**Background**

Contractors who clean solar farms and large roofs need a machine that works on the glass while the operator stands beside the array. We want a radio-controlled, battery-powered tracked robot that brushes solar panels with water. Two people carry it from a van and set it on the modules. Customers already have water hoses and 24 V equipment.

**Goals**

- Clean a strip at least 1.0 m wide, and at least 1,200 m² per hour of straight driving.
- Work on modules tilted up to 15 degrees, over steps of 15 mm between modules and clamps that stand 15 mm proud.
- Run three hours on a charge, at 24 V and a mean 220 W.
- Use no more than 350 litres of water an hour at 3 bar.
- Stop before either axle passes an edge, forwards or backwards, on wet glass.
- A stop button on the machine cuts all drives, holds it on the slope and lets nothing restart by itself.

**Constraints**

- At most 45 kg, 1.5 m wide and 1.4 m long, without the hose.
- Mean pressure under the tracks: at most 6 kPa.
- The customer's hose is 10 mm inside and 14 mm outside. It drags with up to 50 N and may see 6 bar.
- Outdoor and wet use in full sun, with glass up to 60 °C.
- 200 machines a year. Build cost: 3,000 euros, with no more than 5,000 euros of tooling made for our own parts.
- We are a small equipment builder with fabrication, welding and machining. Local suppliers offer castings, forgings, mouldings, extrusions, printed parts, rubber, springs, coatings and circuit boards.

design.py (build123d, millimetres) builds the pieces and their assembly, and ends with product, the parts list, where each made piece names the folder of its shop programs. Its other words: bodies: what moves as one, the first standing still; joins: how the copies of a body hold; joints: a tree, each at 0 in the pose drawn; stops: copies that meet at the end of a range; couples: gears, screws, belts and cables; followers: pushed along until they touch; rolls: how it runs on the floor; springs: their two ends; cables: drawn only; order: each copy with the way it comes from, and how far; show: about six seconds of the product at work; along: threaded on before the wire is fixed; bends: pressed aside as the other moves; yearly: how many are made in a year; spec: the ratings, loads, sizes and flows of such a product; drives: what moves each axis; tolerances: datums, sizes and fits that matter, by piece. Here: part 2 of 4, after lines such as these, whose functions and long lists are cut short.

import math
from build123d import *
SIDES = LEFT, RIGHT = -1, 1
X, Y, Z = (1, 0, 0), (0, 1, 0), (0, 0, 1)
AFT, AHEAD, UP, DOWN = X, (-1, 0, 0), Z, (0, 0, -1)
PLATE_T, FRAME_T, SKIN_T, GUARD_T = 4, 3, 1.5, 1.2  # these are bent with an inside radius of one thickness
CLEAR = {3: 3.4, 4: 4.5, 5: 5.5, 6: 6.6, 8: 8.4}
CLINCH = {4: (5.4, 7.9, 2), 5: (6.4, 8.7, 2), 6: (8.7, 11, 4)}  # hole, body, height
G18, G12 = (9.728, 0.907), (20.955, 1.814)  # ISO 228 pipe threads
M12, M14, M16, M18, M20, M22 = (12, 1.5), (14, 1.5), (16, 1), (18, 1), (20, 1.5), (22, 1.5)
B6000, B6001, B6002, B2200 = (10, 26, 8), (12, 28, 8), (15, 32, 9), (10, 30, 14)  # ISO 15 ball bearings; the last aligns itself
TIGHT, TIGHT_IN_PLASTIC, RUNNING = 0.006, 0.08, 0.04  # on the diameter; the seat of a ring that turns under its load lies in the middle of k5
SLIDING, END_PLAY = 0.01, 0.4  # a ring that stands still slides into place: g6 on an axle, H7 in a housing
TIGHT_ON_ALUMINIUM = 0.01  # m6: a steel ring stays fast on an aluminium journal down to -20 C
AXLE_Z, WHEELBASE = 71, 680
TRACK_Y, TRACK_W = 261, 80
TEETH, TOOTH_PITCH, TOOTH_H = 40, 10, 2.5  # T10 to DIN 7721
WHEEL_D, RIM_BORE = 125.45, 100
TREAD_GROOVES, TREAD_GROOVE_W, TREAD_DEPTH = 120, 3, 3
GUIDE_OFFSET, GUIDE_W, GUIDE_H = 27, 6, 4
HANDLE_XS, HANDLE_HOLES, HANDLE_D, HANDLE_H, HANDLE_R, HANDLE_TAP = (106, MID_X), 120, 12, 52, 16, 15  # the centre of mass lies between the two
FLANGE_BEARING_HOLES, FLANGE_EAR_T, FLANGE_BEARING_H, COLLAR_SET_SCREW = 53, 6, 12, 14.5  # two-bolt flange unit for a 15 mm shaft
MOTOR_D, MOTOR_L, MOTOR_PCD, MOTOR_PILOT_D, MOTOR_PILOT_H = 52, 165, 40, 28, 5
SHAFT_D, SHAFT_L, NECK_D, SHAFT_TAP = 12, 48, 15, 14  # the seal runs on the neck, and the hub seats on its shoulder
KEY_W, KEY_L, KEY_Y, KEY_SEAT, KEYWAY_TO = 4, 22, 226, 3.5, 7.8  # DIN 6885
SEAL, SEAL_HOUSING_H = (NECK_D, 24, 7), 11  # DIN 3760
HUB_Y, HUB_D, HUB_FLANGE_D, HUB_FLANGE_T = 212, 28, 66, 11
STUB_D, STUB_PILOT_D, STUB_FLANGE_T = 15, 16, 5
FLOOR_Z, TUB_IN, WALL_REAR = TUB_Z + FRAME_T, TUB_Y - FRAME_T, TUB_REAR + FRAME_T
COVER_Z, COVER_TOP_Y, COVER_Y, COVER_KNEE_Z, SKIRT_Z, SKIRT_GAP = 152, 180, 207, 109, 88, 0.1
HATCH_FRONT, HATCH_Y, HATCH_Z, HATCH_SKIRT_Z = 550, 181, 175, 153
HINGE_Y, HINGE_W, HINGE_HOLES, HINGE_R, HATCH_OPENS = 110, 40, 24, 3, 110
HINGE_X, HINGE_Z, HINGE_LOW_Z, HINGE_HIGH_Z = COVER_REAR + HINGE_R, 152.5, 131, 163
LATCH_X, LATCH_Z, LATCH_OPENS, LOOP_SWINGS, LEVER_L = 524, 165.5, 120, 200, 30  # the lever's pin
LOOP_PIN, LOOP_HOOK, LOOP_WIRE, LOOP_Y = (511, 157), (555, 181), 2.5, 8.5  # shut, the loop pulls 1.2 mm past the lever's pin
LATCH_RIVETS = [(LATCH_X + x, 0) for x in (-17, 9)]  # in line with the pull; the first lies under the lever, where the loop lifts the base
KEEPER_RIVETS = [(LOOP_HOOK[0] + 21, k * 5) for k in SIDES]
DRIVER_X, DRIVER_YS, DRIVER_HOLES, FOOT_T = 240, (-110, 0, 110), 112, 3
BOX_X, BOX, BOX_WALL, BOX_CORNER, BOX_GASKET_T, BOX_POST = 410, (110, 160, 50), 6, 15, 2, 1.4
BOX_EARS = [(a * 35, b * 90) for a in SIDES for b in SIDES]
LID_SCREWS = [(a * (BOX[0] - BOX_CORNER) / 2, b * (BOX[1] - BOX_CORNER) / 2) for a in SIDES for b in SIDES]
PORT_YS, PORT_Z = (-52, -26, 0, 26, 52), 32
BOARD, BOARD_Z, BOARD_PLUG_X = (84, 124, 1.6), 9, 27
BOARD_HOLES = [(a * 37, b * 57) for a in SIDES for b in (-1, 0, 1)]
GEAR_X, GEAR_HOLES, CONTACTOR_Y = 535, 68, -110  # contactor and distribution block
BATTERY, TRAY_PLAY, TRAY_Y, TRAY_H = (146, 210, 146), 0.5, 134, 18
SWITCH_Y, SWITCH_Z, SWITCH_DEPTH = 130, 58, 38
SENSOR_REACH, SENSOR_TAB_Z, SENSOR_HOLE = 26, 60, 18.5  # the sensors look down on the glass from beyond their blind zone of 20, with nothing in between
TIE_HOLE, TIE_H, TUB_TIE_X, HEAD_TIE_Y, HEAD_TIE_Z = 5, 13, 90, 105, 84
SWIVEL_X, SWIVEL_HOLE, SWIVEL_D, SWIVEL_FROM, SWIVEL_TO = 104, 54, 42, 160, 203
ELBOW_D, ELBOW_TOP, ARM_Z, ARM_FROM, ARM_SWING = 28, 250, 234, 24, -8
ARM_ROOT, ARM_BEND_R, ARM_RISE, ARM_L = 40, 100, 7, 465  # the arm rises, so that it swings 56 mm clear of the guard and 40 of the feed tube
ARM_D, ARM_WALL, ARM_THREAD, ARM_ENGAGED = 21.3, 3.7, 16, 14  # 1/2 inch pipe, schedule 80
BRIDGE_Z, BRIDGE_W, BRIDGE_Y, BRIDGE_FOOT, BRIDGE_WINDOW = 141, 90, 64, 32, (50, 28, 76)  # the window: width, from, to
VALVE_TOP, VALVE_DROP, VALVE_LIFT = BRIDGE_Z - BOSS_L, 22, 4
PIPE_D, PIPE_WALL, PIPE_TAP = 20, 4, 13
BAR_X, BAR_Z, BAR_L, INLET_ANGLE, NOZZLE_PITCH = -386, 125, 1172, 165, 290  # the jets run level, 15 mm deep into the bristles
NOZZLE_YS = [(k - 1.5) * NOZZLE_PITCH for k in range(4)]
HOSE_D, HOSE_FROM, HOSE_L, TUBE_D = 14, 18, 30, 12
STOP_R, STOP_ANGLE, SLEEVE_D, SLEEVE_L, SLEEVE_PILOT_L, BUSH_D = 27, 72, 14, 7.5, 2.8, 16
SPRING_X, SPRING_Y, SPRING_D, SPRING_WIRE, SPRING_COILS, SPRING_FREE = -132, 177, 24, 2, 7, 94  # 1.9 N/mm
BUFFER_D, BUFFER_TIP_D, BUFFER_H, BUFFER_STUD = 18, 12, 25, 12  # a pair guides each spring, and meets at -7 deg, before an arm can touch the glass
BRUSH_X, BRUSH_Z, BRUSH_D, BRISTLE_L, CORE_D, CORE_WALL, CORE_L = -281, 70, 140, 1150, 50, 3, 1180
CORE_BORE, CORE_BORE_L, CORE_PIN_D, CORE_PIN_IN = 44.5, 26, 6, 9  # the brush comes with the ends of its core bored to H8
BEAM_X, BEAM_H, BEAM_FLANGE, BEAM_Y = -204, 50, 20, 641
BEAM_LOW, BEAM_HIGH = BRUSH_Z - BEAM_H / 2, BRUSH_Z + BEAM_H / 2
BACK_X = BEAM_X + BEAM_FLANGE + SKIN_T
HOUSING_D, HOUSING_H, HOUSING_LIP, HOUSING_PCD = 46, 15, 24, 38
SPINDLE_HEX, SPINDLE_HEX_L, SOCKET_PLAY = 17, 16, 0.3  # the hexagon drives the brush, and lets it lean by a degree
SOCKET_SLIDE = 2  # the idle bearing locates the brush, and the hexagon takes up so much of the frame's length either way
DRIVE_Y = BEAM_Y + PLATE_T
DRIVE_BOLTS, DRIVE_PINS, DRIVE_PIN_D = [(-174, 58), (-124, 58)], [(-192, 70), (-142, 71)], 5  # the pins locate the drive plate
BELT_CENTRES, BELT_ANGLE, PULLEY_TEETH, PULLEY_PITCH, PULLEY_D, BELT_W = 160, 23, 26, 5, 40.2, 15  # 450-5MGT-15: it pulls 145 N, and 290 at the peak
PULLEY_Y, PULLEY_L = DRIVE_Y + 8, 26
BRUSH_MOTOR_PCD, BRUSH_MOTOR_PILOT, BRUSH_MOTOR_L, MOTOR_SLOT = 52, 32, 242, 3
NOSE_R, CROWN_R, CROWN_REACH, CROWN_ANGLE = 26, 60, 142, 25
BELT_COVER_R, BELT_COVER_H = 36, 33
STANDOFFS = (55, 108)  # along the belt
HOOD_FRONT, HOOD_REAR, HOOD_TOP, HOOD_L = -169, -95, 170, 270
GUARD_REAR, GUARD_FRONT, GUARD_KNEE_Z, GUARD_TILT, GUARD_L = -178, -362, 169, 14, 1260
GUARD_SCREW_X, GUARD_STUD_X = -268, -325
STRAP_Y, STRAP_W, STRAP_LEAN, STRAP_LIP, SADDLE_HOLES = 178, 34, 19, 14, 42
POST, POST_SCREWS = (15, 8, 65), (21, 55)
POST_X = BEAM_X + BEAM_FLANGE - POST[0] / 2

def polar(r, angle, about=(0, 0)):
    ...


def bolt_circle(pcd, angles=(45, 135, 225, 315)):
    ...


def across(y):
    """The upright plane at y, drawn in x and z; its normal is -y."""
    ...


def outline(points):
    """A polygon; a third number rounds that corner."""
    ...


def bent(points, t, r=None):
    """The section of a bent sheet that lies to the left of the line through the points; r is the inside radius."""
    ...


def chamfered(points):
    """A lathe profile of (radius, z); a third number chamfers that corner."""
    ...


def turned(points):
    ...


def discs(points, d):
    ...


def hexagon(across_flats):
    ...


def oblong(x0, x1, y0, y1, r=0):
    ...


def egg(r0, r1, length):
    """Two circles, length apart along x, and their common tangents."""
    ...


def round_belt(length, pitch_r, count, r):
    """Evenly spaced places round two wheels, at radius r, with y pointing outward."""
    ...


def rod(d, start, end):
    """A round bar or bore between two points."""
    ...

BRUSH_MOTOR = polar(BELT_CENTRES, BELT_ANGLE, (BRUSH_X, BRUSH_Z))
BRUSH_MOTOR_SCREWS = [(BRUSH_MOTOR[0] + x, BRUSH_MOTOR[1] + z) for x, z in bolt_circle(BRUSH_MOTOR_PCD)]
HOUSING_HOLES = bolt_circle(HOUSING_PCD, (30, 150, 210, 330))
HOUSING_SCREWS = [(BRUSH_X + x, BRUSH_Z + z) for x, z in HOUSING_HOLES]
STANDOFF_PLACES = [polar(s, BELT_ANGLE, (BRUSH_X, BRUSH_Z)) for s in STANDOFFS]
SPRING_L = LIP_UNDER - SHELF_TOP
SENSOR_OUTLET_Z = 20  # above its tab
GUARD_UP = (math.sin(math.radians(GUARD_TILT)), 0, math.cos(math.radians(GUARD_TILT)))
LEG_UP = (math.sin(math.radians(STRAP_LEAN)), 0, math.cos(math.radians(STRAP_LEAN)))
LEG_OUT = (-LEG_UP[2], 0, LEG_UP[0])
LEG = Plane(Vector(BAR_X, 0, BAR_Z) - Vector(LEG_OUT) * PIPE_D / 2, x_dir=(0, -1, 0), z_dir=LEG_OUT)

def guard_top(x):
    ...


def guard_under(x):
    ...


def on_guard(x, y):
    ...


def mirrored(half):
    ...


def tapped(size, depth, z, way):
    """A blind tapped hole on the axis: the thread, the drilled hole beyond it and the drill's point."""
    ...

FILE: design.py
def make_sensor_tab():
    with BuildPart() as tab:
        with BuildSketch():
            add(outline([(-SENSOR_REACH, -17), (17, -17, 10), (17, 17, 10), (-SENSOR_REACH, 17)]))
            Circle(SENSOR_HOLE / 2, mode=Mode.SUBTRACT)
        extrude(amount=FRAME_T)
    return tab.part


SLEEVE_PILOT_D = CLINCH[6][0] - 0.15
SLEEVE_JOURNAL_D = SLEEVE_D - TIGHT_IN_PLASTIC  # pressed in, the bush's bore closes by its interference
SLEEVE_OUTSIDE = [(SLEEVE_PILOT_D / 2, -SLEEVE_PILOT_L, 0.3), (SLEEVE_PILOT_D / 2, 0), (SLEEVE_JOURNAL_D / 2, 0, 0.3), (SLEEVE_JOURNAL_D / 2, SLEEVE_L), (10, SLEEVE_L), (10, SLEEVE_L + 2, 0.3)]
SLEEVE_INSIDE = [(3.1, -SLEEVE_PILOT_L), (3.1, SLEEVE_L + 2)]


def make_pivot_sleeve():  # its pilot enters the link, and its shoulder seats on bare metal, masked from the powder
    with BuildPart() as sleeve:
        revolve(turned(SLEEVE_OUTSIDE + SLEEVE_INSIDE[::-1]))
    return sleeve.part


def make_head_spring():
    with BuildPart() as spring:
        with BuildSketch():
            Circle(SPRING_D / 2)
            Circle(SPRING_D / 2 - SPRING_WIRE, mode=Mode.SUBTRACT)
        extrude(amount=SPRING_L)
    return spring.part


def make_drive_plate():
    with BuildPart() as plate:
        with BuildSketch(across(DRIVE_Y)):
            with Locations(Pos(BRUSH_X, BRUSH_Z) * Rot(Z=CROWN_ANGLE)):
                add(egg(NOSE_R, CROWN_R, CROWN_REACH))
            add(outline([(BRUSH_X + 20, BEAM_LOW), (HOOD_REAR - 25, BEAM_LOW, 10), (HOOD_REAR + 4, 74, 10), (HOOD_REAR + 4, BRUSH_MOTOR[1] + 12, 10), (BRUSH_MOTOR[0], HOOD_TOP), (BRUSH_X + 20, BRUSH_Z)]))
            add(discs([(BRUSH_X, BRUSH_Z)], HOUSING_LIP), mode=Mode.SUBTRACT)
            add(discs(HOUSING_SCREWS, CLEAR[4]), mode=Mode.SUBTRACT)
            add(discs(DRIVE_BOLTS, CLEAR[6]), mode=Mode.SUBTRACT)
            add(discs(DRIVE_PINS, DRIVE_PIN_D), mode=Mode.SUBTRACT)
            add(discs(STANDOFF_PLACES, STANDOFF_D), mode=Mode.SUBTRACT)
            for places, width in (([BRUSH_MOTOR], BRUSH_MOTOR_PILOT + 0.4), (BRUSH_MOTOR_SCREWS, CLEAR[5])):  # the motor slides to tension the belt
                with Locations(places):
                    SlotCenterToCenter(MOTOR_SLOT, width, rotation=BELT_ANGLE, mode=Mode.SUBTRACT)
        extrude(amount=-PLATE_T)
    return plate.part


STANDOFF_D, STANDOFF_L = 7.1, PLATE_T + BELT_COVER_H


def make_motor_hood():
    with BuildPart() as hood:
        extrude(across(DRIVE_Y) * bent([(HOOD_REAR, 80), (HOOD_REAR, HOOD_TOP), (HOOD_FRONT, HOOD_TOP), (HOOD_FRONT, 130)], SKIN_T), amount=HOOD_L)
    return hood.part


def make_belt_cover_rim():
    """Origin on the brush's axis, x along the belt."""
    with BuildPart() as rim:
        with BuildSketch():
            add(egg(NOSE_R, BELT_COVER_R, BELT_CENTRES))
            add(egg(NOSE_R - SKIN_T, BELT_COVER_R - SKIN_T, BELT_CENTRES), mode=Mode.SUBTRACT)
            with Locations(Rot(Z=math.degrees(math.asin((BELT_COVER_R - NOSE_R) / BELT_CENTRES))) * Pos(BELT_CENTRES / 2, NOSE_R)):
                Rectangle(2, 10, mode=Mode.SUBTRACT)  # the seam lies underneath and drains the cover
        extrude(amount=BELT_COVER_H)
    return rim.part


def make_belt_cover_face():
    with BuildPart() as face:
        with BuildSketch():
            add(egg(NOSE_R, BELT_COVER_R, BELT_CENTRES))
            add(discs([(s, 0) for s in STANDOFFS], CLEAR[4]), mode=Mode.SUBTRACT)
        extrude(amount=SKIN_T)
    return face.part


HOUSING_OUTSIDE = [(HOUSING_D / 2, 0, 0.3), (HOUSING_D / 2, HOUSING_H, 0.5)]
HOUSING_INSIDE = [((B2200[1] - TIGHT) / 2, 0, 0.5), ((B2200[1] - TIGHT) / 2, B2200[2]), (HOUSING_LIP / 2, B2200[2]), (HOUSING_LIP / 2, HOUSING_H)]


def make_bearing_housing():  # of the brush's idle end
    with BuildPart() as housing:
        revolve(turned(HOUSING_OUTSIDE + HOUSING_INSIDE[::-1]))
        extrude(discs(HOUSING_HOLES, CLEAR[4]), amount=HOUSING_H, mode=Mode.SUBTRACT)
    return housing.part


SPACER_L = PULLEY_Y - DRIVE_Y
JOURNAL_D, JOURNAL_L = B6001[0] + TIGHT, 2 * B6001[2] + SPACER_L  # two bearings and a spacer
SPINDLE_Y, SPINDLE_HOUSING_H, SPINDLE_HOUSING_TAP = DRIVE_Y - JOURNAL_L, JOURNAL_L + 2.5, 12
SPINDLE_HOUSING_OUTSIDE = [(HOUSING_D / 2, 0, 0.3), (HOUSING_D / 2, SPINDLE_HOUSING_H, 0.5)]
SPINDLE_HOUSING_INSIDE = [((B6001[1] + SLIDING) / 2, 0, 0.5), ((B6001[1] + SLIDING) / 2, JOURNAL_L + 0.1), (HOUSING_LIP / 2, JOURNAL_L + 0.1), (HOUSING_LIP / 2, SPINDLE_HOUSING_H)]


def make_spindle_housing():  # the spindle slides in with its bearings, and the drive plate shuts them in
    with BuildPart() as housing:
        revolve(turned(SPINDLE_HOUSING_OUTSIDE + SPINDLE_HOUSING_INSIDE[::-1]))
        for x, y in HOUSING_HOLES:
            add(Pos(x, y) * Solid.revolve(tapped(4, SPINDLE_HOUSING_TAP, 0, 1).face(), 360, Axis.Z), mode=Mode.SUBTRACT)  # M4
    return housing.part


SHOULDER_D, SPINDLE_COLLAR_D, SPINDLE_COLLAR = 16, 22, 4
SPINDLE_NOSE, SPINDLE_END = -SPINDLE_COLLAR - SPINDLE_HEX_L, PULLEY_Y + PULLEY_L - SPINDLE_Y
SPINDLE_OUTSIDE = [(10, SPINDLE_NOSE, 2), (10, -SPINDLE_COLLAR), (SPINDLE_COLLAR_D / 2, -SPINDLE_COLLAR, 0.3), (SPINDLE_COLLAR_D / 2, -1, 0.3), (SHOULDER_D / 2, -1), (SHOULDER_D / 2, 0, 0.3),
                   (JOURNAL_D / 2, 0), (JOURNAL_D / 2, JOURNAL_L), (SHAFT_D / 2 - 0.01, JOURNAL_L + 1), (SHAFT_D / 2 - 0.01, SPINDLE_END, 0.5)]


def keyseat(z):
    """For a DIN 6885 key in a 12 mm shaft, about z."""
    with BuildSketch() as seat:
        with Locations((0, z)):
            SlotOverall(KEY_L, KEY_W, rotation=90)
    return Plane.YZ.offset(KEY_SEAT) * seat.sketch


def make_drive_spindle():  # it takes the belt's pull, and stays on the head when the brush is changed
    with BuildPart() as spindle:
        revolve(turned([(0, SPINDLE_NOSE), *SPINDLE_OUTSIDE, (0, SPINDLE_END)]))
        with BuildSketch(Plane.XY.offset(SPINDLE_NOSE)):
            Circle(SPINDLE_COLLAR_D / 2)
            add(hexagon(SPINDLE_HEX), mode=Mode.SUBTRACT)
        extrude(amount=SPINDLE_HEX_L, mode=Mode.SUBTRACT)
        extrude(keyseat(SPINDLE_END - PULLEY_L / 2), amount=KEY_W, mode=Mode.SUBTRACT)
    return spindle.part


PLUG_SPIGOT, PLUG_FLANGE_D, PLUG_FLANGE_T = 24, 56, 4
PLUG_OUTSIDE = [(CORE_BORE / 2 - 0.03, -PLUG_SPIGOT, 1), (CORE_BORE / 2 - 0.03, 0), (PLUG_FLANGE_D / 2, 0, 0.3), (PLUG_FLANGE_D / 2, PLUG_FLANGE_T, 0.5)]  # z = 0 at the end of the brush's core
COLLAR_D, COLLAR_L, IDLE_NECK_D, IDLE_JOURNAL_D = 28, 28, 14, B2200[0] + TIGHT_ON_ALUMINIUM
IDLE_SHOULDER, IDLE_END = BEAM_Y - CORE_L / 2, BEAM_Y + B2200[2] - CORE_L / 2  # the bearing's inner ring is pressed on as far as the shoulder
IDLE_PLUG_OUTSIDE = [*PLUG_OUTSIDE, (COLLAR_D / 2, PLUG_FLANGE_T), (COLLAR_D / 2, COLLAR_L, 1), (IDLE_NECK_D / 2, COLLAR_L), (IDLE_NECK_D / 2, IDLE_SHOULDER, 0.3),
                     (IDLE_JOURNAL_D / 2, IDLE_SHOULDER), (IDLE_JOURNAL_D / 2, IDLE_END, 1)]
SOCKET_D, SOCKET_L, SOCKET_DRILL_D = 40, SPINDLE_Y - SPINDLE_COLLAR - SOCKET_SLIDE - CORE_L / 2, 17.5
SOCKET_FLOOR = SOCKET_L - SPINDLE_HEX_L - 1
DRIVE_PLUG_OUTSIDE = [*PLUG_OUTSIDE, (SOCKET_D / 2, PLUG_FLANGE_T), (SOCKET_D / 2, SOCKET_L, 1)]
DRIVE_PLUG_INSIDE = [(SOCKET_DRILL_D / 2, SOCKET_FLOOR - 3), (SOCKET_DRILL_D / 2, SOCKET_L, 1)]


def make_idle_plug():
    with BuildPart() as plug:
        revolve(turned([(0, -PLUG_SPIGOT), *IDLE_PLUG_OUTSIDE, (0, IDLE_END)]))
        extrude(Plane.YZ * discs([(0, -CORE_PIN_IN)], CORE_PIN_D), amount=CORE_D, both=True, mode=Mode.SUBTRACT)
    return plug.part


def make_drive_plug():
    point = DRIVE_PLUG_INSIDE[0][1] - 0.3 * SOCKET_DRILL_D
    with BuildPart() as plug:
        revolve(turned([(0, -PLUG_SPIGOT), *DRIVE_PLUG_OUTSIDE, *DRIVE_PLUG_INSIDE[::-1], (0, point)]))
        extrude(Plane.XY.offset(SOCKET_FLOOR) * hexagon(SPINDLE_HEX + SOCKET_PLAY), amount=SOCKET_L, mode=Mode.SUBTRACT)
        extrude(Plane.YZ * discs([(0, -CORE_PIN_IN)], CORE_PIN_D), amount=CORE_D, both=True, mode=Mode.SUBTRACT)
    return plug.part


PULLEY_SPACER_OUTSIDE = [(SHOULDER_D / 2, 0, 0.3), (SHOULDER_D / 2, SPACER_L, 0.3)]
PULLEY_SPACER_INSIDE = [(6.1, 0), (6.1, SPACER_L)]


def make_pulley_spacer():  # a second one spaces the spindle's bearings
    with BuildPart() as spacer:
        revolve(turned(PULLEY_SPACER_OUTSIDE + PULLEY_SPACER_INSIDE[::-1]))
    return spacer.part


def make_splash_guard():
    with BuildPart() as guard:
        extrude(Plane.XZ * bent([(GUARD_REAR, BEAM_HIGH), (GUARD_REAR, GUARD_KNEE_Z), (GUARD_FRONT, guard_top(GUARD_FRONT))], GUARD_T), amount=GUARD_L / 2, both=True)
        corners = guard.edges().filter_by(lambda edge: edge.length < 1.1 * GUARD_T)
        fillet(corners.sort_by(Axis.X)[:2] + corners.sort_by(Axis.Z)[:2], 3)
        with Locations([on_guard(GUARD_SCREW_X, k * STRAP_Y) for k in SIDES]):
            Hole(CLEAR[5] / 2, GUARD_T + 1)
        with Locations([on_guard(GUARD_STUD_X, k * STRAP_Y) for k in SIDES]):
            Hole(2, GUARD_T + 1)
    return guard.part


def make_guard_strap():
    """A web that arches over the brush from its post, with a flange under the guard, and a channel in front that holds the spray bar."""
    leg_from, leg_to, shelf_from, shelf_to, half, root = -SADDLE_HOLES / 2 - 8, 72, -333, -215, STRAP_W / 2, 2 * FRAME_T + 2
    front, rear, foot = BEAM_X - 2, BACK_X, BEAM_HIGH + 5
    on_leg = lambda s, depth: (LEG.origin.X + s * LEG_UP[0] - depth * LEG_OUT[0], LEG.origin.Z + s * LEG_UP[2] - depth * LEG_OUT[2])
    under = lambda x, depth: (x, guard_under(x) - depth / GUARD_UP[2])
    web = [on_leg(leg_from, root), on_leg(leg_from, STRAP_LIP), (*on_leg(45, STRAP_LIP), 10), (*under(-290, 28), 30), (*under(front, 28), 15), (front, foot, 4), (rear, foot, 4),
           (*under(rear, root), 4), under(shelf_from - root * GUARD_UP[0], root), on_leg(leg_to, root)]
    with BuildPart() as strap:
        extrude(across(half) * outline(web), amount=FRAME_T)
        leg = Plane(LEG.from_local_coords((0, leg_to, 0)), x_dir=LEG.x_dir, z_dir=-LEG.y_dir)
        extrude(leg * bent([(half, -STRAP_LIP), (half, 0), (-half, 0), (-half, -root)], FRAME_T), amount=leg_to - leg_from)
        shelf = Plane((shelf_from, 0, guard_under(shelf_from)), x_dir=Y, z_dir=(GUARD_UP[2], 0, -GUARD_UP[0]))
        extrude(shelf * bent([(half, -root), (half, 0), (-half, 0)], FRAME_T), amount=(shelf_to - shelf_from) / GUARD_UP[2])
        with BuildSketch(LEG):
            add(discs([(0, k * SADDLE_HOLES / 2) for k in SIDES], CLINCH[4][0]))
            add(discs([(0, 62)], 7))
        extrude(amount=-FRAME_T, mode=Mode.SUBTRACT)
        extrude(across(half) * discs([(POST_X, BEAM_HIGH + z) for z in POST_SCREWS], CLEAR[5]), amount=FRAME_T, mode=Mode.SUBTRACT)
        with Locations(on_guard(GUARD_SCREW_X, 0)):
            Hole(CLINCH[5][0] / 2, 2 * FRAME_T)
        with Locations(on_guard(GUARD_STUD_X, 0)):
            Hole(2.5, 2 * FRAME_T)
    return strap.part


PIPE_DRILL_D, PIPE_DRILL_L = M14[0] - M14[1], PIPE_TAP + 5


def make_spray_bar():
    """A tube along z about its middle; the nozzles point along x."""
    r, end = PIPE_D / 2, BAR_L / 2
    bore = [(M14[0] / 2, end), (M14[0] / 2, end - PIPE_TAP), (PIPE_DRILL_D / 2, end - PIPE_TAP), (PIPE_DRILL_D / 2, end - PIPE_DRILL_L), (r - PIPE_WALL, end - PIPE_DRILL_L - 0.15)]  # M14 x 1.5
    with BuildPart() as bar:
        revolve(turned([(r, -end), (r, end), *bore, *[(x, -z) for x, z in bore[::-1]]]))
        extrude(Plane.YZ * discs([(0, z) for z in NOZZLE_YS], G18[0]), amount=PIPE_D, mode=Mode.SUBTRACT)  # G1/8
        add(rod(G18[0], (0, 0, 0), (*polar(PIPE_D, INLET_ANGLE), 0)), mode=Mode.SUBTRACT)  # G1/8
    return bar.part


ARM_BORE = ARM_D - 2 * ARM_WALL
ARM_KNEE = polar(ARM_BEND_R, ARM_RISE - 90, (ARM_ROOT, ARM_BEND_R))
ARM_TIP = polar(ARM_L, ARM_RISE, ARM_KNEE)


def make_hose_arm():  # G1/2 at both ends
    with BuildPart() as arm:
        with BuildLine(Plane.XZ):
            Line((0, 0), (ARM_ROOT, 0))
            RadiusArc((ARM_ROOT, 0), ARM_KNEE, -ARM_BEND_R)
            Line(ARM_KNEE, ARM_TIP)
        with BuildSketch(Plane.YZ):
            Circle(ARM_D / 2)
            Circle(ARM_BORE / 2, mode=Mode.SUBTRACT)
        sweep()
        with BuildSketch(Plane.YZ, arm_end()):
            Circle(ARM_D)
            Circle(G12[0] / 2, mode=Mode.SUBTRACT)
        extrude(amount=ARM_THREAD, mode=Mode.SUBTRACT)
    return arm.part


def arm_end():
    """Where the thread at the arm's far end begins; z points along the pipe."""
    (x, z), (c, s) = polar(-ARM_THREAD, ARM_RISE, ARM_TIP), polar(1, ARM_RISE)
    return Plane((x, 0, z), x_dir=Y, z_dir=(c, 0, s))


# ================================================================ controller
def box_rim():
    x, y = BOX[0] / 2, BOX[1] / 2
    half = [(x - BOX_CORNER, -y + BOX_WALL, 2), (x - BOX_CORNER, -y + BOX_CORNER, 4), (x - BOX_WALL, -y + BOX_CORNER, 2)]
    return oblong(-x, x, -y, y, 6) - outline(mirrored(half + [(a, -b, r) for a, b, r in half[::-1]]))


def make_controller_box():
    with BuildPart() as box:
        with BuildSketch():
            RectangleRounded(*BOX[:2], 6)
            with Locations([(x, 0) for x in {x for x, _ in BOX_EARS}]):
                SlotCenterToCenter(2 * BOX_EARS[-1][1], 16, rotation=90)
            add(discs(BOX_EARS, 5), mode=Mode.SUBTRACT)
        extrude(amount=FOOT_T)
        extrude(box_rim(), amount=BOX[2])
        extrude(discs(LID_SCREWS, 8), amount=BOX[2] + BOX_POST)  # the lid seats on these, and squeezes its gasket by 30%
        extrude(discs(BOARD_HOLES, 8), amount=BOARD_Z)
        extrude(Plane.XY.offset(BOX[2] + BOX_POST) * discs(LID_SCREWS, 3), amount=-6.5, mode=Mode.SUBTRACT)
        extrude(Plane.XY.offset(BOARD_Z) * discs(BOARD_HOLES, 3), amount=-6.5, mode=Mode.SUBTRACT)
        extrude(Plane.YZ * discs([(y, PORT_Z) for y in PORT_YS], 12), amount=BOX[0], both=True, mode=Mode.SUBTRACT)  # M12 x 1.5
    return box.part


def make_box_gasket():
    with BuildPart() as gasket:
        extrude(box_rim(), amount=BOX_GASKET_T)
        extrude(discs(LID_SCREWS, 8.4), amount=BOX_GASKET_T, mode=Mode.SUBTRACT)
    return gasket.part


def make_box_lid():
    with BuildPart() as lid:
        with BuildSketch():
            RectangleRounded(*BOX[:2], 6)
            add(discs(LID_SCREWS, CLEAR[3]), mode=Mode.SUBTRACT)
        extrude(amount=FOOT_T)
    return lid.part


def make_controller_board():
    with BuildPart() as board:
        with BuildSketch():
            Rectangle(*BOARD[:2])
            add(discs(BOARD_HOLES, 3.2), mode=Mode.SUBTRACT)
        extrude(amount=BOARD[2])
    return board.part


# ================================================================ bought units
def notched_loop(r, pitch_r, count, notch):
    """The area inside a loop of radius r round both track wheels, with a notch (x along it, y outward) repeated along its edge."""
    places = round_belt(WHEELBASE, pitch_r, 2 * count, r)
    notches = [[(place * Pos(*p)).position for p in notch] for place in places[::2]]
    edges = []
    for points, middle, following in zip(notches, places[1::2], [*notches[1:], notches[0]]):
        edges += [Edge.make_line(a, b) for a, b in zip(points, points[1:])]
        straight = abs(points[-1].Y - following[0].Y) < 0.01 and 0 <= middle.position.X <= WHEELBASE
        edges.append(Edge.make_line(points[-1], following[0]) if straight else Edge.make_three_point_arc(points[-1], middle.position, following[0]))
    return Face(Wire(edges))


def make_track():
    """T10 x 1760 belt with two guide strips and a grooved rubber tread."""
    half = TREAD_GROOVE_W / 2
    tread = notched_loop(AXLE_Z, AXLE_Z, TREAD_GROOVES, mirrored([(-half, 0), (-half, -TREAD_DEPTH)]))
    teeth = notched_loop(WHEEL_D / 2, TOOTH_PITCH * TEETH / 2 / math.pi, 2 * WHEELBASE // TOOTH_PITCH + TEETH, mirrored([(-2.65, 0), (-1.75, -TOOTH_H)]))
    with BuildPart() as track:
        extrude(Face(tread.outer_wire(), [teeth.outer_wire()]), amount=TRACK_W, dir=UP, clean=False)
        with BuildSketch(*[Plane.XY.offset(TRACK_W / 2 + k * GUIDE_OFFSET) for k in SIDES]):
            SlotCenterPoint((WHEELBASE / 2, 0), (0, 0), WHEEL_D + 2)
            SlotCenterPoint((WHEELBASE / 2, 0), (0, 0), WHEEL_D - 2 * GUIDE_H, mode=Mode.SUBTRACT)
        extrude(amount=GUIDE_W / 2, both=True, clean=False)
    return track.part


def spun(points):
    with BuildPart() as part:
        revolve(turned(points))
    return part.part


def output_room(pilot, neck=SHAFT_D):
    """The room in a gearhead for its output shaft, from the axis outward."""
    return [(0, -20.1), (9.1, -20.1), (9.1, -9.9), (neck / 2 + 0.05, -9.9), (neck / 2 + 0.05, pilot)]


def output_shaft(length, shoulder=0):
    neck = [(NECK_D / 2, -10), (NECK_D / 2, shoulder, 0.3), (SHAFT_D / 2, shoulder)] if shoulder else [(SHAFT_D / 2, -10)]
    return turned([(0, -20), (9, -20), (9, -10), *neck, (SHAFT_D / 2, length, 0.5), (0, length)])


def make_track_motor():  # gearhead, motor and brake
    r = MOTOR_D / 2
    with BuildPart() as motor:
        revolve(turned([*output_room(MOTOR_PILOT_H, NECK_D), (MOTOR_PILOT_D / 2, MOTOR_PILOT_H, 0.5), (MOTOR_PILOT_D / 2, 0), (r, 0, 0.5), (r, -60), (r - 2, -60), (r - 2, -66), (r, -66),
                        (r, -136), (r - 2, -136), (r - 2, -MOTOR_L, 2), (0, -MOTOR_L)]))
        extrude(discs(bolt_circle(MOTOR_PCD), 5), amount=-13, mode=Mode.SUBTRACT)
        add(rod(14, (0, 0, -100), (r + 8, 0, -100)))  # cable outlet
    return motor.part


def make_track_motor_shaft():
    with BuildPart() as shaft:
        revolve(output_shaft(SHAFT_L, HUB_Y - TUB_IN))
        revolve(tapped(5, SHAFT_TAP, SHAFT_L, -1), mode=Mode.SUBTRACT)
        extrude(keyseat(KEY_Y - TUB_IN), amount=KEY_W, mode=Mode.SUBTRACT)
    return shaft.part


def make_key():
    with BuildPart() as key:
        extrude(keyseat(0), amount=KEY_W)
    return key.part


def make_shaft_seal():
    bore, outside, w = SEAL
    outside += TIGHT_IN_PLASTIC
    return spun([(outside / 2, 0), (outside / 2, w), (bore / 2, w), (bore / 2, 1), (bore / 2 + 1.5, 1), (bore / 2 + 1.5, w - 1.5), (outside / 2 - 1.5, w - 1.5), (outside / 2 - 1.5, 0)])


def make_flange_bearing():
    with BuildPart() as housing:
        with BuildSketch():
            with PolarLocations(0, 2):
                add(egg(21, 7, FLANGE_BEARING_HOLES / 2))
            add(discs([(k * FLANGE_BEARING_HOLES / 2, 0) for k in SIDES], CLEAR[5]), mode=Mode.SUBTRACT)
        extrude(amount=FLANGE_EAR_T)
        revolve(turned([(0, 0), (19, 0), (19, FLANGE_BEARING_H, 2), (0, FLANGE_BEARING_H)]))
        revolve(turned([(0, 0), (11.05, 0), (11.05, 3.95), (13.05, 3.95), (13.05, 10.05), (11.05, 10.05), (11.05, FLANGE_BEARING_H), (0, FLANGE_BEARING_H)]), mode=Mode.SUBTRACT)
    return housing.part


def make_flange_bearing_ring():
    with BuildPart() as ring:
        revolve(turned([(STUB_D / 2, 1), (11, 1), (11, 4), (13, 4), (13, 10), (11, 10), (11, 19), (STUB_D / 2, 19)]))
        extrude(Plane.YZ * discs([(0, COLLAR_SET_SCREW)], 4), amount=-11, mode=Mode.SUBTRACT)
    return ring.part


def make_carrying_handle():
    """A bow of round bar; z = 0 on its feet."""
    x, z, r = HANDLE_HOLES / 2, HANDLE_H - HANDLE_R, HANDLE_R
    with BuildPart() as handle:
        with BuildLine(Plane.XZ):
            Line((-x, 0), (-x, z))
            ThreePointArc((-x, z), polar(r, 135, (r - x, z)), (r - x, HANDLE_H))
            Line((r - x, HANDLE_H), (x - r, HANDLE_H))
            ThreePointArc((x - r, HANDLE_H), polar(r, 45, (x - r, z)), (x, z))
            Line((x, z), (x, 0))
        with BuildSketch(Plane.XY):
            with Locations((-x, 0)):
                Circle(HANDLE_D / 2)
        sweep()
        extrude(discs([(k * x, 0) for k in SIDES], 6), amount=HANDLE_TAP, mode=Mode.SUBTRACT)  # M6
    return handle.part


def make_inner_ring(bore, outside, w):
    r = (bore + 0.32 * (outside - bore)) / 2
    return spun([(bore / 2, 0), (r, 0), (r, w), (bore / 2, w)])


def make_outer_ring(bore, outside, w):
    r = (bore + 0.32 * (outside - bore)) / 2 + 0.05
    return spun([(r, 0), (outside / 2, 0, 0.3), (outside / 2, w, 0.3), (r, w)])


def make_aligning_ring(inner):
    bore, outside, w = B2200
    gap = 0 if inner else 0.05
    race = [(8.2 + gap, 0), (8.2 + gap, 2 - gap), (12 + gap, 2 - gap), (12 + gap, w - 2 + gap), (8.2 + gap, w - 2 + gap), (8.2 + gap, w)]
    return spun([*race, (bore / 2, w), (bore / 2, 0)] if inner else [*race, (outside / 2, w, 0.3), (outside / 2, 0, 0.3)])


def make_pivot_bush():
    return spun([(SLEEVE_D / 2 + 0.04, -FRAME_T), ((BUSH_D + TIGHT_IN_PLASTIC) / 2, -FRAME_T), ((BUSH_D + TIGHT_IN_PLASTIC) / 2, 0), (11, 0), (11, 1), (SLEEVE_D / 2 + 0.04, 1)])


def make_buffer():  # z = 0 on its seat
    return spun([(0, -BUFFER_STUD), (2.5, -BUFFER_STUD, 0.6), (2.5, 0), (BUFFER_D / 2, 0), (BUFFER_D / 2, 5), (BUFFER_TIP_D / 2, BUFFER_H, 1), (0, BUFFER_H)])


def make_roller_brush():
    """Ten staggered sections of bristle rows on a tube."""
    rows, sections = 24, 10
    row = [p for k in range(rows) for r, a in ((29, -3), (BRUSH_D / 2, -3), (BRUSH_D / 2, 3), (29, 3)) for p in [polar(r, a + k * 360 / rows)]]
    with BuildPart() as brush:
        Cylinder(CORE_D / 2, CORE_L)
        Cylinder(CORE_D / 2 - CORE_WALL, CORE_L, mode=Mode.SUBTRACT)
        with Locations([(0, 0, k * (CORE_L - CORE_BORE_L) / 2) for k in SIDES]):
            Cylinder(CORE_BORE / 2, CORE_BORE_L, mode=Mode.SUBTRACT)
        extrude(Plane.YZ * discs([(0, k * (CORE_L / 2 - CORE_PIN_IN)) for k in SIDES], CORE_PIN_D), amount=CORE_D, both=True, mode=Mode.SUBTRACT)
        with BuildSketch(*[Plane(Pos(0, 0, BRISTLE_L * (k / sections - 0.5) + 0.5) * Rot(Z=k % 2 * 180 / rows)) for k in range(sections)]):
            add(outline(row))
            Circle(CORE_D / 2 - 1, mode=Mode.SUBTRACT)
        extrude(amount=BRISTLE_L / sections - 1, clean=False)
    return brush.part


def make_spring_pin(d, length):  # ISO 8752
    return spun([(0.3 * d, -length / 2), (d / 2, -length / 2, 0.5), (d / 2, length / 2, 0.5), (0.3 * d, length / 2)])


def make_brush_motor():
    with BuildPart() as motor:
        revolve(turned([*output_room(3), (BRUSH_MOTOR_PILOT / 2, 3, 0.5), (BRUSH_MOTOR_PILOT / 2, 0), (30, 0, 0.5), (30, -80), (27, -80), (27, -BRUSH_MOTOR_L, 2), (0, -BRUSH_MOTOR_L)]))
        extrude(Plane.XY.offset(-80) * oblong(-28.5, 28.5, -28.5, 28.5, 6), amount=-150)
        extrude(discs(bolt_circle(BRUSH_MOTOR_PCD), 5), amount=-10, mode=Mode.SUBTRACT)
        add(rod(14, (0, 14, -BRUSH_MOTOR_L), (0, 14, -BRUSH_MOTOR_L - 8)))  # cable outlet
    return motor.part

def make_brush_motor_shaft():
    end = PULLEY_Y + PULLEY_L - DRIVE_Y
    with BuildPart() as shaft:
        revolve(output_shaft(end))
        extrude(keyseat(end - PULLEY_L / 2), amount=KEY_W, mode=Mode.SUBTRACT)
    return shaft.part


PULLEY_SET_SCREW, PULLEY_HUB_R, PULLEY_FLANGE_R = PULLEY_L - 4, 13, 22


def make_pulley():
    bore, hub, flange = (SHAFT_D + RUNNING) / 2, PULLEY_HUB_R, PULLEY_FLANGE_R
    with BuildPart() as pulley:
        revolve(turned([(bore, 0), (flange, 0), (flange, 1), (PULLEY_D / 2, 1), (PULLEY_D / 2, BELT_W + 2), (flange, BELT_W + 2), (flange, BELT_W + 3), (hub, BELT_W + 3), (hub, PULLEY_L),
                        (bore, PULLEY_L)]))
        with BuildSketch(Plane.XY.offset(1)):
            with PolarLocations(PULLEY_D / 2 - 0.5, PULLEY_TEETH):
                Circle(1.7)
        extrude(amount=BELT_W + 1, mode=Mode.SUBTRACT)
        extrude(oblong(0, KEYWAY_TO, -KEY_W / 2, KEY_W / 2), amount=PULLEY_L, mode=Mode.SUBTRACT)
        extrude(Plane.YZ * discs([(0, PULLEY_SET_SCREW)], 4), amount=hub, mode=Mode.SUBTRACT)
    return pulley.part


def make_brush_belt():
    with BuildPart() as belt:
        with BuildSketch():
            SlotCenterPoint((BELT_CENTRES / 2, 0), (0, 0), PULLEY_D + 3.4)
            SlotCenterPoint((BELT_CENTRES / 2, 0), (0, 0), PULLEY_D, mode=Mode.SUBTRACT)
            with Locations(round_belt(BELT_CENTRES, PULLEY_TEETH * PULLEY_PITCH / 2 / math.pi, round(2 * BELT_CENTRES / PULLEY_PITCH) + PULLEY_TEETH, PULLEY_D / 2 - 0.5)):
                Circle(1.5)
        extrude(amount=BELT_W)
    return belt.part


def make_swivel_stem():
    """z = 0 on the bracket."""
    low = SWIVEL_FROM - BRIDGE_Z
    with BuildPart() as stem:
        extrude(hexagon(27), amount=10)
        revolve(turned([(0, -15), (G12[0] / 2, -15, 1), (G12[0] / 2, 0), (12, 0), (12, low + 6), (15, low + 6), (15, low + 22), (0, low + 22)]))
        add(rod(12, (0, 0, -15), (0, 0, low + 22)), mode=Mode.SUBTRACT)
    return stem.part


def make_swivel_body():
    h, r = SWIVEL_TO - SWIVEL_FROM, SWIVEL_D / 2
    ribs = [p for z in (28, 35) for p in ((r, z), (r - 0.5, z), (r - 0.5, z + 1), (r, z + 1))]
    return spun([(12.05, 0), (r, 0, 1), *ribs, (r, h, 3), (G12[0] / 2, h), (G12[0] / 2, h - 14), (6, h - 14), (6, 22.05), (15.05, 22.05), (15.05, 5.95), (12.05, 5.95)])


ELBOW_MOUTH = ARM_FROM + ARM_ENGAGED


def make_swivel_elbow():
    """z = 0 on the swivel's body."""
    axis, top = ARM_Z - SWIVEL_TO, ELBOW_TOP - SWIVEL_TO
    with BuildPart() as elbow:
        revolve(turned([(0, -12), (G12[0] / 2, -12, 1), (G12[0] / 2, 0), (ELBOW_D / 2, 0), (ELBOW_D / 2, top, 2), (0, top)]))
        add(rod(ELBOW_D - 1, (0, 0, axis), (ELBOW_MOUTH, 0, axis)))
        for d, start, end in ((12, (0, 0, -12), (0, 0, axis + 7)), (11, (0, 0, axis), (ELBOW_MOUTH, 0, axis)), (G12[0], (ARM_FROM - 2, 0, axis), (ELBOW_MOUTH, 0, axis))):
            add(rod(d, start, end), mode=Mode.SUBTRACT)
    return elbow.part


def make_hose_tail():
    """z = 0 at the mouth of its nut."""
    barbs = [point for z in (14, 20) for point in ((5, HOSE_FROM + z), (5.4, HOSE_FROM + z))]
    with BuildPart() as tail:
        extrude(hexagon(24), amount=HOSE_FROM)
        revolve(turned([(0, HOSE_FROM), (5, HOSE_FROM), *barbs, (4.6, HOSE_FROM + 26), (0, HOSE_FROM + 26)]))
        add(rod(G12[0], (0, 0, 0), (0, 0, ARM_ENGAGED)), mode=Mode.SUBTRACT)
        add(rod(8, (0, 0, 0), (0, 0, HOSE_FROM + 26)), mode=Mode.SUBTRACT)
    return tail.part


def make_hose():
    return spun([(4.9, 0), (HOSE_D / 2, 0), (HOSE_D / 2, HOSE_L), (4.9, HOSE_L)])


def make_hose_clamp():
    with BuildPart() as clamp:
        revolve(turned([(HOSE_D / 2 - 0.2, -4), (HOSE_D / 2 + 0.6, -4), (HOSE_D / 2 + 0.6, 4), (HOSE_D / 2 - 0.2, 4)]))
        add(rod(7, (10.5, -6, 0), (10.5, 10, 0)))
        add(rod(4, (10.5, 10, 0), (10.5, 16, 0)))
    return clamp.part


def make_clamp_key():
    with BuildPart() as key:
        extrude(Plane.YZ.offset(10.5) * outline([(16, -4), (24, -9, 4), (42, -7, 4), (42, 7, 4), (24, 9, 4), (16, 4)]), amount=2.5, both=True)
    return key.part


def make_valve_body():  # z = 0 under the swivel boss
    z = -VALVE_DROP
    with BuildPart() as valve:
        extrude(oblong(-16, 16, -16, 16, 3), amount=z - 16)
        add(rod(G12[0], (0, 0, 0), (0, 0, 14)))  # inlet
        add(rod(20, (0, 0, z), (-36, 0, z)))  # push-in outlet
        add(rod(30, (16, 0, z), (52, 0, z)))  # coil
        add(rod(10, (40, 0, z), (40, 22, z)))  # cable outlet
        for d, start, end in ((11, (0, 0, 14), (0, 0, z)), (16, (-7, 0, z), (7, 0, z)), (8, (0, 0, z), (-36, 0, z)), (12, (-20, 0, z), (-36, 0, z)),
                              (10.1, (0, 0, z), (33, 0, z))):
            add(rod(d, start, end), mode=Mode.SUBTRACT)
    return valve.part


def make_valve_plunger():
    with BuildPart() as plunger:
        add(rod(10, (-7 + VALVE_LIFT, 0, -VALVE_DROP), (33, 0, -VALVE_DROP)))
    return plunger.part


def push_in_elbow(thread, shank, reach):
    """Thread toward -z, the mouth for a 12 mm tube toward +x."""
    with BuildPart() as elbow:
        extrude(hexagon(max(round(thread + 4), 17)), amount=5)
        add(rod(thread, (0, 0, -shank), (0, 0, 0)))
        revolve(turned([(0, 0), (8, 0), (8, reach + 10, 2), (0, reach + 10)]))
        add(rod(21, (-8, 0, reach), (26, 0, reach)))
        add(rod(17, (26, 0, reach), (30, 0, reach)))
        for d, start, end in ((min(thread - 3, 9), (0, 0, -shank), (0, 0, reach + 3)), (9, (-5, 0, reach), (30, 0, reach)), (12, (12, 0, reach), (30, 0, reach))):
            add(rod(d, start, end), mode=Mode.SUBTRACT)
    return elbow.part


ELBOW_REACH, BULKHEAD_L = 18, 18


def make_bulkhead_elbow():
    with BuildPart() as elbow:
        add(push_in_elbow(20, BULKHEAD_L, ELBOW_REACH))
        add(rod(TUBE_D, (0, 0, -BULKHEAD_L), (0, 0, -2)), mode=Mode.SUBTRACT)
    return elbow.part


def make_inlet_elbow():
    return push_in_elbow(G18[0], 5, ELBOW_REACH)


def make_nozzle():
    with BuildPart() as nozzle:
        extrude(hexagon(12), amount=6)
        revolve(turned([(0, -5), (G18[0] / 2, -5, 0.5), (G18[0] / 2, 10, 1.5), (0, 10)]))
        revolve(turned([(0, -5), (2.5, -5), (2.5, 6), (0.75, 7.5), (0.75, 10), (0, 10)]), mode=Mode.SUBTRACT)
        extrude(Plane.XZ * outline([(0, 8), (1.2, 10), (-1.2, 10)]), amount=6, both=True, mode=Mode.SUBTRACT)
    return nozzle.part


def make_bar_plug():
    with BuildPart() as plug:
        revolve(turned([(0, -11), (M14[0] / 2, -11, 1), (M14[0] / 2, 0), (12.5, 0), (12.5, 8, 2), (0, 8)]))
        extrude(hexagon(22), amount=11, both=True, mode=Mode.INTERSECT)
    return plug.part


SADDLE_T, SADDLE_R, SADDLE_LINER_T = 1.2, PIPE_D / 2 + 1.2, 1.5  # with its feet screwed down, it squeezes its liner by 20%


def arch(r):
    """The half disc above the spray bar's axis."""
    return discs([(0, PIPE_D / 2)], 2 * r) & oblong(-r, r, PIPE_D / 2, 2 * PIPE_D)


def make_saddle():
    with BuildPart() as saddle:
        with BuildSketch(Plane.YZ):
            add(oblong(-SADDLE_HOLES / 2 - 7, SADDLE_HOLES / 2 + 7, 0, SADDLE_T))
            for r, mode in ((SADDLE_R + SADDLE_T, Mode.ADD), (SADDLE_R, Mode.SUBTRACT)):
                add(arch(r), mode=mode)
                add(oblong(-r, r, 0, PIPE_D / 2), mode=mode)
        extrude(amount=7, both=True)
        extrude(discs([(0, k * SADDLE_HOLES / 2) for k in SIDES], CLEAR[4]), amount=SADDLE_T, mode=Mode.SUBTRACT)
    return saddle.part


def make_saddle_liner():
    with BuildPart() as liner:
        extrude(Plane.YZ * (arch(SADDLE_R) - arch(SADDLE_R - SADDLE_LINER_T)), amount=6, both=True)
    return liner.part


def make_hinge_leaf(fixed):
    """Origin on the pin, which lies along y."""
    way, hole = (-1, HINGE_LOW_Z - HINGE_Z) if fixed else (1, HINGE_HIGH_Z - HINGE_Z)
    knuckles = [(k * 15.1, 4.9) for k in SIDES] if fixed else [(0, 10)]
    with BuildPart() as leaf:
        extrude(Plane.XZ * oblong(-HINGE_R, -HINGE_R + SKIN_T, way * 6.6, hole + way * 7), amount=HINGE_W / 2, both=True)
        for y, half in knuckles:
            with BuildSketch(across(y)):
                Circle(HINGE_R)
                add(oblong(-HINGE_R, -HINGE_R + SKIN_T, 0, way * 7))
                if fixed:  # the stop for the open hatch
                    add(Rot(Z=-HATCH_OPENS) * outline([(-HINGE_R, 0), (-HINGE_R, 5.5), (-1, 5.5), (HINGE_R - 0.5, 0)]))
            extrude(amount=half, both=True)
        add(rod(3 if fixed else 3.1, (0, -HINGE_W / 2, 0), (0, HINGE_W / 2, 0)), mode=Mode.ADD if fixed else Mode.SUBTRACT)
        extrude(Plane.YZ * discs([(k * HINGE_HOLES / 2, hole) for k in SIDES], CLEAR[4]), amount=-HINGE_R, mode=Mode.SUBTRACT)
    return leaf.part


LEVER_R, LEVER_Y, LEVER_T = 4.4, 5.8, 1.2
LEVER_PIN = (LOOP_PIN[0] - LATCH_X, LOOP_PIN[1] - LATCH_Z)


def make_latch_base():
    """Origin on the lever's pin."""
    low, stop = COVER_Z - LATCH_Z, polar(LEVER_R, 90 - LATCH_OPENS)
    with BuildPart() as base:
        with BuildSketch(Plane.XY.offset(low)):
            add(oblong(-LEVER_L + 8, 22, -7.5, 7.5, 2))
            add(discs([(x - LATCH_X, y) for x, y in LATCH_RIVETS], 3.1), mode=Mode.SUBTRACT)
        extrude(amount=SKIN_T)
        with BuildSketch(Plane.XZ):
            Circle(3)
            add(outline([(-6, low), (stop[0], low), stop, (0, 0), (-3, 0)]))
        extrude(amount=LEVER_Y - LEVER_T - 0.1, both=True)
        add(rod(3, (0, -LEVER_Y, 0), (0, LEVER_Y, 0)))
    return base.part


def make_latch_lever():
    """A channel over the base; shut, its sides stand on the base's plate."""
    foot, under = COVER_Z + SKIN_T - LATCH_Z, LEVER_R - LEVER_T
    with BuildPart() as lever:
        with BuildSketch(Plane.XZ):
            Circle(LEVER_R)
            add(outline([(0, LEVER_R), (-12, LEVER_R, 6), (-LEVER_L, -3), (-LEVER_L, -5), (-20, -7), (-17, foot, 1), (-10, foot, 1), (2, -3.6)]))
            Circle(1.55, mode=Mode.SUBTRACT)
            add(discs([LEVER_PIN], LOOP_WIRE + 0.1), mode=Mode.SUBTRACT)
        extrude(amount=LEVER_Y, both=True)
        hollow = [(6, 6), (0, 6), (0, under), (-12, under), (-LEVER_L, -3 - LEVER_T), (-LEVER_L, foot), (6, foot)]
        extrude(Plane.XZ * outline(hollow), amount=LEVER_Y - LEVER_T, both=True, mode=Mode.SUBTRACT)
    return lever.part


def make_latch_loop():
    """Origin on its pin in the lever; it reaches along x."""
    with BuildPart() as loop:
        with BuildSketch(Plane.XZ):
            Circle(LOOP_WIRE / 2)
        sweep(path=oblong(0, math.dist(LOOP_PIN, LOOP_HOOK), -LOOP_Y, LOOP_Y, LOOP_WIRE).wire())
    return loop.part


def make_latch_keeper():
    """Origin on the hatch, under the middle of its hook; the slack loop slides aft on its rib."""
    z, inner, end = LOOP_HOOK[1] - HATCH_Z, LOOP_WIRE / 2 + 0.05, 26
    with BuildPart() as keeper:
        with BuildSketch():
            add(oblong(-3, end, -9, 9, 2))
            add(discs([(x - LOOP_HOOK[0], y) for x, y in KEEPER_RIVETS], 3.1), mode=Mode.SUBTRACT)
        extrude(amount=SKIN_T)
        with BuildSketch(Plane.XZ):
            add(outline([(-inner - SKIN_T, 0), (0, 0), (0, z + inner + SKIN_T), (-inner - SKIN_T, z + inner + SKIN_T, 2.5)]))
            add(discs([(0, z)], 2 * inner), mode=Mode.SUBTRACT)
        extrude(amount=5.5, both=True)
        extrude(Plane.XZ * outline([(0, 0), (end, 0), (end, z - LOOP_WIRE / 2, 2), (0, z - LOOP_WIRE / 2)]), amount=1.5, both=True)
    return keeper.part


def make_vent():
    return spun([(0, 5), (0, -9), (6, -9), (6, 0), (8.5, 0), (8.5, 5, 2)])


def make_socket():
    """z = 0 on the outside of the wall."""
    return spun([(0, -16), (10, -16), (10, 0), (13, 0), (13, 3), (10, 3), (10, 15), (7, 15), (7, 3), (0, 3)])


def make_plug_ring():
    with BuildPart() as ring:
        revolve(turned([(10, 3), (14.5, 3, 1), (14.5, 45, 1), (10, 45)]))
        with BuildSketch(Plane.XY.offset(6)):
            with PolarLocations(17, 6):
                Circle(3)
        extrude(amount=36, mode=Mode.SUBTRACT)
    return ring.part


PLUG_END = 76


def make_plug_body():
    return spun([(0, 4), (6.95, 4), (6.95, 15), (10, 15), (10, 45), (14, 45), (14, 50), (12.5, 50), (12.5, 62, 2), (9.5, 62), (9.5, PLUG_END, 2), (0, PLUG_END)])


SENSOR_OUTLET = 14


def make_edge_sensor():  # z = 0 on its plate, looking down; its cable leaves along x
    with BuildPart() as sensor:
        revolve(turned([(0, -9), (9, -9, 0.5), (9, SENSOR_OUTLET_Z + 6, 1), (0, SENSOR_OUTLET_Z + 6)]))
        extrude(hexagon(22), amount=4)
        add(rod(8, (0, 0, SENSOR_OUTLET_Z), (SENSOR_OUTLET, 0, SENSOR_OUTLET_Z)))
    return sensor.part


START_DEPTH = 22


def make_start_button():
    return spun([(0, -START_DEPTH), (7.5, -START_DEPTH, 1), (7.5, -10), (8, -10), (8, 0), (10, 0), (10, 3, 1), (6.5, 3), (6.5, 4, 0.5), (0, 4)])


def make_stop_button():
    return spun([(0, -SWITCH_DEPTH), (10.5, -SWITCH_DEPTH), (10.5, -14), (11, -14), (11, 0), (14.5, 0), (14.5, 8), (9, 8), (9, 14), (20, 14), (20, 24, 4), (0, 24)])


def make_main_switch():  # goes in from inside
    with BuildPart() as switch:
        revolve(turned([(0, -SWITCH_DEPTH), (18, -SWITCH_DEPTH, 2), (18, -FRAME_T), (11, -FRAME_T), (11, 8, 1), (0, 8)]))
        extrude(oblong(-10, 10, -3.5, 3.5, 3), amount=24)
    return switch.part


def make_antenna():
    return spun([(0, -12), (6, -12), (6, 0), (20, 0), (20, 14, 5), (0, 14)])


PLUG_H, PLUG_DEPTH = 16, 8
POWER_PLUG, PAIR_PLUG, SIGNAL_PLUG, HYBRID_PLUG = 12, 14, 10, 18  # each fits only a socket of its own size


def plug_nose(d, fit):
    """The section of a plug's nose with its key, or of its socket."""
    with BuildSketch() as nose:
        Circle((d - 3 + fit) / 2)
        add(oblong(0, d / 2 - 0.6 - fit, fit - 0.9, 0.9 - fit))
    return nose.sketch


def make_lead_plug(d):  # moulded onto its lead; z = 0 on the unit
    with BuildPart() as plug:
        revolve(turned([(0, 0), (d / 2, 0), (d / 2, PLUG_H - 5), (d / 2 - 2, PLUG_H), (0, PLUG_H)]))
        extrude(plug_nose(d, TIGHT_IN_PLASTIC), amount=0.5 - PLUG_DEPTH)
    return plug.part


def footed(size, holes, sockets):
    """A potted unit on a foot with two holes along x, and sealed sockets (x, y, plug) in its top."""
    with BuildPart() as unit:
        with BuildSketch():
            RectangleRounded(holes + 12, size[1], 4)
            add(discs([(k * holes / 2, 0) for k in SIDES], 5), mode=Mode.SUBTRACT)
        extrude(amount=FOOT_T)
        extrude(oblong(-size[0] / 2, size[0] / 2, -size[1] / 2, size[1] / 2, 3), amount=size[2])
        for x, y, d in sockets.values():
            extrude(Pos(x, y, size[2]) * plug_nose(d, 0), amount=-PLUG_DEPTH, mode=Mode.SUBTRACT)
    return unit.part


DRIVER, DRIVER_SOCKETS = (96, 70, 30), {"motor": (-36, 0, HYBRID_PLUG), "power": (36, -18, PAIR_PLUG), "signal": (36, 18, SIGNAL_PLUG)}
CONTACTOR, CONTACTOR_SOCKETS = (50, 40, 44), {"in": (-10, -10, POWER_PLUG), "out": (16, -10, POWER_PLUG), "feed": (-17, 10, POWER_PLUG), "control": (16, 10, SIGNAL_PLUG)}
BLOCK, BLOCK_SOCKETS = (52, 40, 20), {"plus": (-17, -10, POWER_PLUG), "ground": (0, -10, POWER_PLUG), "minus": (17, -10, POWER_PLUG), **{n: (17 * (n - 1), 10, PAIR_PLUG) for n in range(3)}}
FUSE, FUSE_SOCKETS = (54, 24, 22), {"in": (-19, 0, POWER_PLUG), "out": (19, 0, POWER_PLUG)}


def make_driver():
    with BuildPart() as driver:
        add(footed(DRIVER, DRIVER_HOLES, DRIVER_SOCKETS))
        with BuildSketch(Plane.XY.offset(DRIVER[2])):
            with GridLocations(0, 8, 1, 8):
                Rectangle(48, 2)
        extrude(amount=8)
    return driver.part


def make_contactor():
    return footed(CONTACTOR, GEAR_HOLES, CONTACTOR_SOCKETS)


def make_distribution_block():
    return footed(BLOCK, GEAR_HOLES, BLOCK_SOCKETS)


def make_fuse_holder():
    with BuildPart() as holder:
        add(footed(FUSE, GEAR_HOLES, FUSE_SOCKETS))
        revolve(turned([(0, FUSE[2]), (8, FUSE[2]), (8, FUSE[2] + 24, 1), (0, FUSE[2] + 24)]))  # the fuse comes out with its screw cap
    return holder.part


BATTERY_SOCKET, BATTERY_PLUG_H = (-43, BATTERY[1] / 2 + 12, 96), 28


def make_battery():
    x, y, z = BATTERY_SOCKET
    with BuildPart() as battery:
        extrude(oblong(-BATTERY[0] / 2, BATTERY[0] / 2, -BATTERY[1] / 2, BATTERY[1] / 2, 6), amount=BATTERY[2])
        chamfer(battery.faces().sort_by(Axis.Z)[0].edges(), 2.5)
        extrude(Plane.XY.offset(BATTERY[2]) * oblong(-35, 35, -55, 55, 8), amount=-28, mode=Mode.SUBTRACT)
        extrude(Plane.XY.offset(BATTERY[2]) * oblong(-9, 9, -55, 55), amount=-9)  # carrying handle
        extrude(Plane.XY.offset(z) * oblong(x - 16, x + 16, y - 12, y + 12), amount=-22)
        extrude(Pos(x, y, z) * plug_nose(HYBRID_PLUG + 2, 0), amount=-PLUG_DEPTH, mode=Mode.SUBTRACT)
    return battery.part


def make_battery_plug():
    with BuildPart() as plug:
        extrude(oblong(-15, 15, -10, 10, 3), amount=BATTERY_PLUG_H)
        extrude(plug_nose(HYBRID_PLUG + 2, TIGHT_IN_PLASTIC), amount=0.5 - PLUG_DEPTH)
    return plug.part


PORT_DEPTH, PORT_NOSE, PORT_REACH, PORT_OUTLET = 8, 12, 22, 24


def make_port():  # IEC 61076-2-101 socket; z = 0 on its wall
    with BuildPart() as port:
        extrude(hexagon(15), amount=3.5)
        revolve(turned([(0, -PORT_DEPTH), (6, -PORT_DEPTH, 0.5), (6, PORT_NOSE, 0.5), (4.5, PORT_NOSE), (4.5, 4), (0, 4)]))
    return port.part


def make_port_plug():  # its lead leaves along x; its coupling nut is drawn as one with it
    with BuildPart() as plug:
        revolve(turned([(6, 4), (7.5, 4, 0.5), (7.5, 15), (6.5, 15), (6.5, PORT_REACH + 7, 2), (0, PORT_REACH + 7), (0, PORT_NOSE), (6, PORT_NOSE)]))
        add(rod(10, (0, 0, PORT_REACH), (PORT_OUTLET, 0, PORT_REACH)))
    return plug.part


RECEIVER, RECEIVER_Z = (26, 46, 11), 35


def make_receiver():
    with BuildPart() as receiver:
        extrude(oblong(-RECEIVER[0] / 2, RECEIVER[0] / 2, -RECEIVER[1] / 2, RECEIVER[1] / 2, 2), amount=-RECEIVER[2])
    return receiver.part


def make_cable_tie():  # z = 0 on its plate; the cable runs along x
    foot = (TIE_HOLE + TIGHT_IN_PLASTIC) / 2
    with BuildPart() as tie:
        revolve(turned([(0, -6), (foot, -6, 1), (foot, 0), (5, 0), (5, 2), (2, 2), (2, TIE_H), (0, TIE_H)]))
        add(rod(11, (-2.5, 0, TIE_H), (2.5, 0, TIE_H)))
        add(rod(8.4, (-2.5, 0, TIE_H), (2.5, 0, TIE_H)), mode=Mode.SUBTRACT)
    return tie.part


# ================================================================ standard parts
def shank(d, length):
    return [(0, -length), (d / 2, -length, min(0.12 * d, 0.6)), (d / 2, 0)]


def make_cap_screw(d, length):  # ISO 4762
    head, key = {3: (5.5, 2.5), 4: (7, 3), 5: (8.5, 4), 6: (10, 5)}[d]
    with BuildPart() as screw:
        revolve(turned([*shank(d, length), (head / 2, 0), (head / 2, d, d / 12), (0, d)]))
        extrude(Plane.XY.offset(d) * hexagon(key), amount=-0.55 * d, mode=Mode.SUBTRACT)
    return screw.part


def make_hex_screw(d, length):  # ISO 4017, threaded up to the head
    flats, h = {5: (8, 3.5)}[d]
    with BuildPart() as screw:
        revolve(turned([*shank(d, length), (0, 0)]))
        extrude(hexagon(flats), amount=h)
    return screw.part


def make_button_screw(d, length):  # ISO 7380
    head, key = {3: (5.7, 2), 4: (7.6, 2.5), 5: (9.5, 3), 6: (10.5, 4)}[d]
    with BuildPart() as screw:
        with BuildSketch(Plane.XZ):
            with BuildLine():
                Polyline((0.4 * d, 0.55 * d), (0, 0.55 * d), *chamfered([*shank(d, length), (head / 2, 0)]), (head / 2, 0.08 * d))
                RadiusArc((head / 2, 0.08 * d), (0.4 * d, 0.55 * d), -1.2 * d)
            make_face()
        revolve()
        extrude(Plane.XY.offset(0.55 * d) * hexagon(key), amount=-0.35 * d, mode=Mode.SUBTRACT)
    return screw.part


def make_set_screw(d, length):  # ISO 4026
    with BuildPart() as screw:
        revolve(turned([*shank(d, length), (0, 0)]))
        extrude(hexagon(d / 2), amount=-0.47 * d, mode=Mode.SUBTRACT)
    return screw.part


def make_lock_nut(d):  # ISO 10511
    flats, hex_h, h = {4: (7, 3.2, 5), 5: (8, 4.7, 6.2), 6: (10, 5.2, 7), 8: (13, 6.8, 9.2)}[d]
    with BuildPart() as nut:
        extrude(hexagon(flats), amount=hex_h)
        revolve(turned([(0, hex_h), (0.47 * flats, hex_h), (0.4 * flats, h), (0, h)]))
        extrude(discs([(0, 0)], d), amount=h, mode=Mode.SUBTRACT)
    return nut.part


def make_panel_nut(d, flats):
    with BuildPart() as nut:
        extrude(hexagon(flats), amount=4)
        extrude(discs([(0, 0)], d), amount=4, mode=Mode.SUBTRACT)
    return nut.part


def make_ring(bore, outside, h):
    return spun([(bore / 2, 0), (outside / 2, 0), (outside / 2, h), (bore / 2, h)])


def make_clinch_nut(d):
    hole, body, h = CLINCH[d]
    return spun([(d / 2, -0.9), (hole / 2, -0.9), (hole / 2, 0), (body / 2, 0), (body / 2, h), (d / 2, h)])


def make_stud(d, length):
    return spun([(0, 0), (d / 2, 0), (d / 2, length, 0.12 * d), (0, length)])


def make_e_clip(seat, outside, t):  # DIN 6799
    with BuildPart() as clip:
        with BuildSketch():
            Circle(outside / 2)
            Circle(seat / 2, mode=Mode.SUBTRACT)
            add(oblong(0, outside, -0.42 * seat, 0.42 * seat), mode=Mode.SUBTRACT)
        extrude(amount=t)
    return clip.part


def make_rivet(d, grip):
    r, h = 0.875 * d, 0.6 * d
    return spun([(0, h), (0.5 * r, 0.8 * h), (r, 0), (d / 2, 0), (d / 2, -grip), (r, -grip), (0.5 * r, -grip - 0.8 * h), (0, -grip - h)])
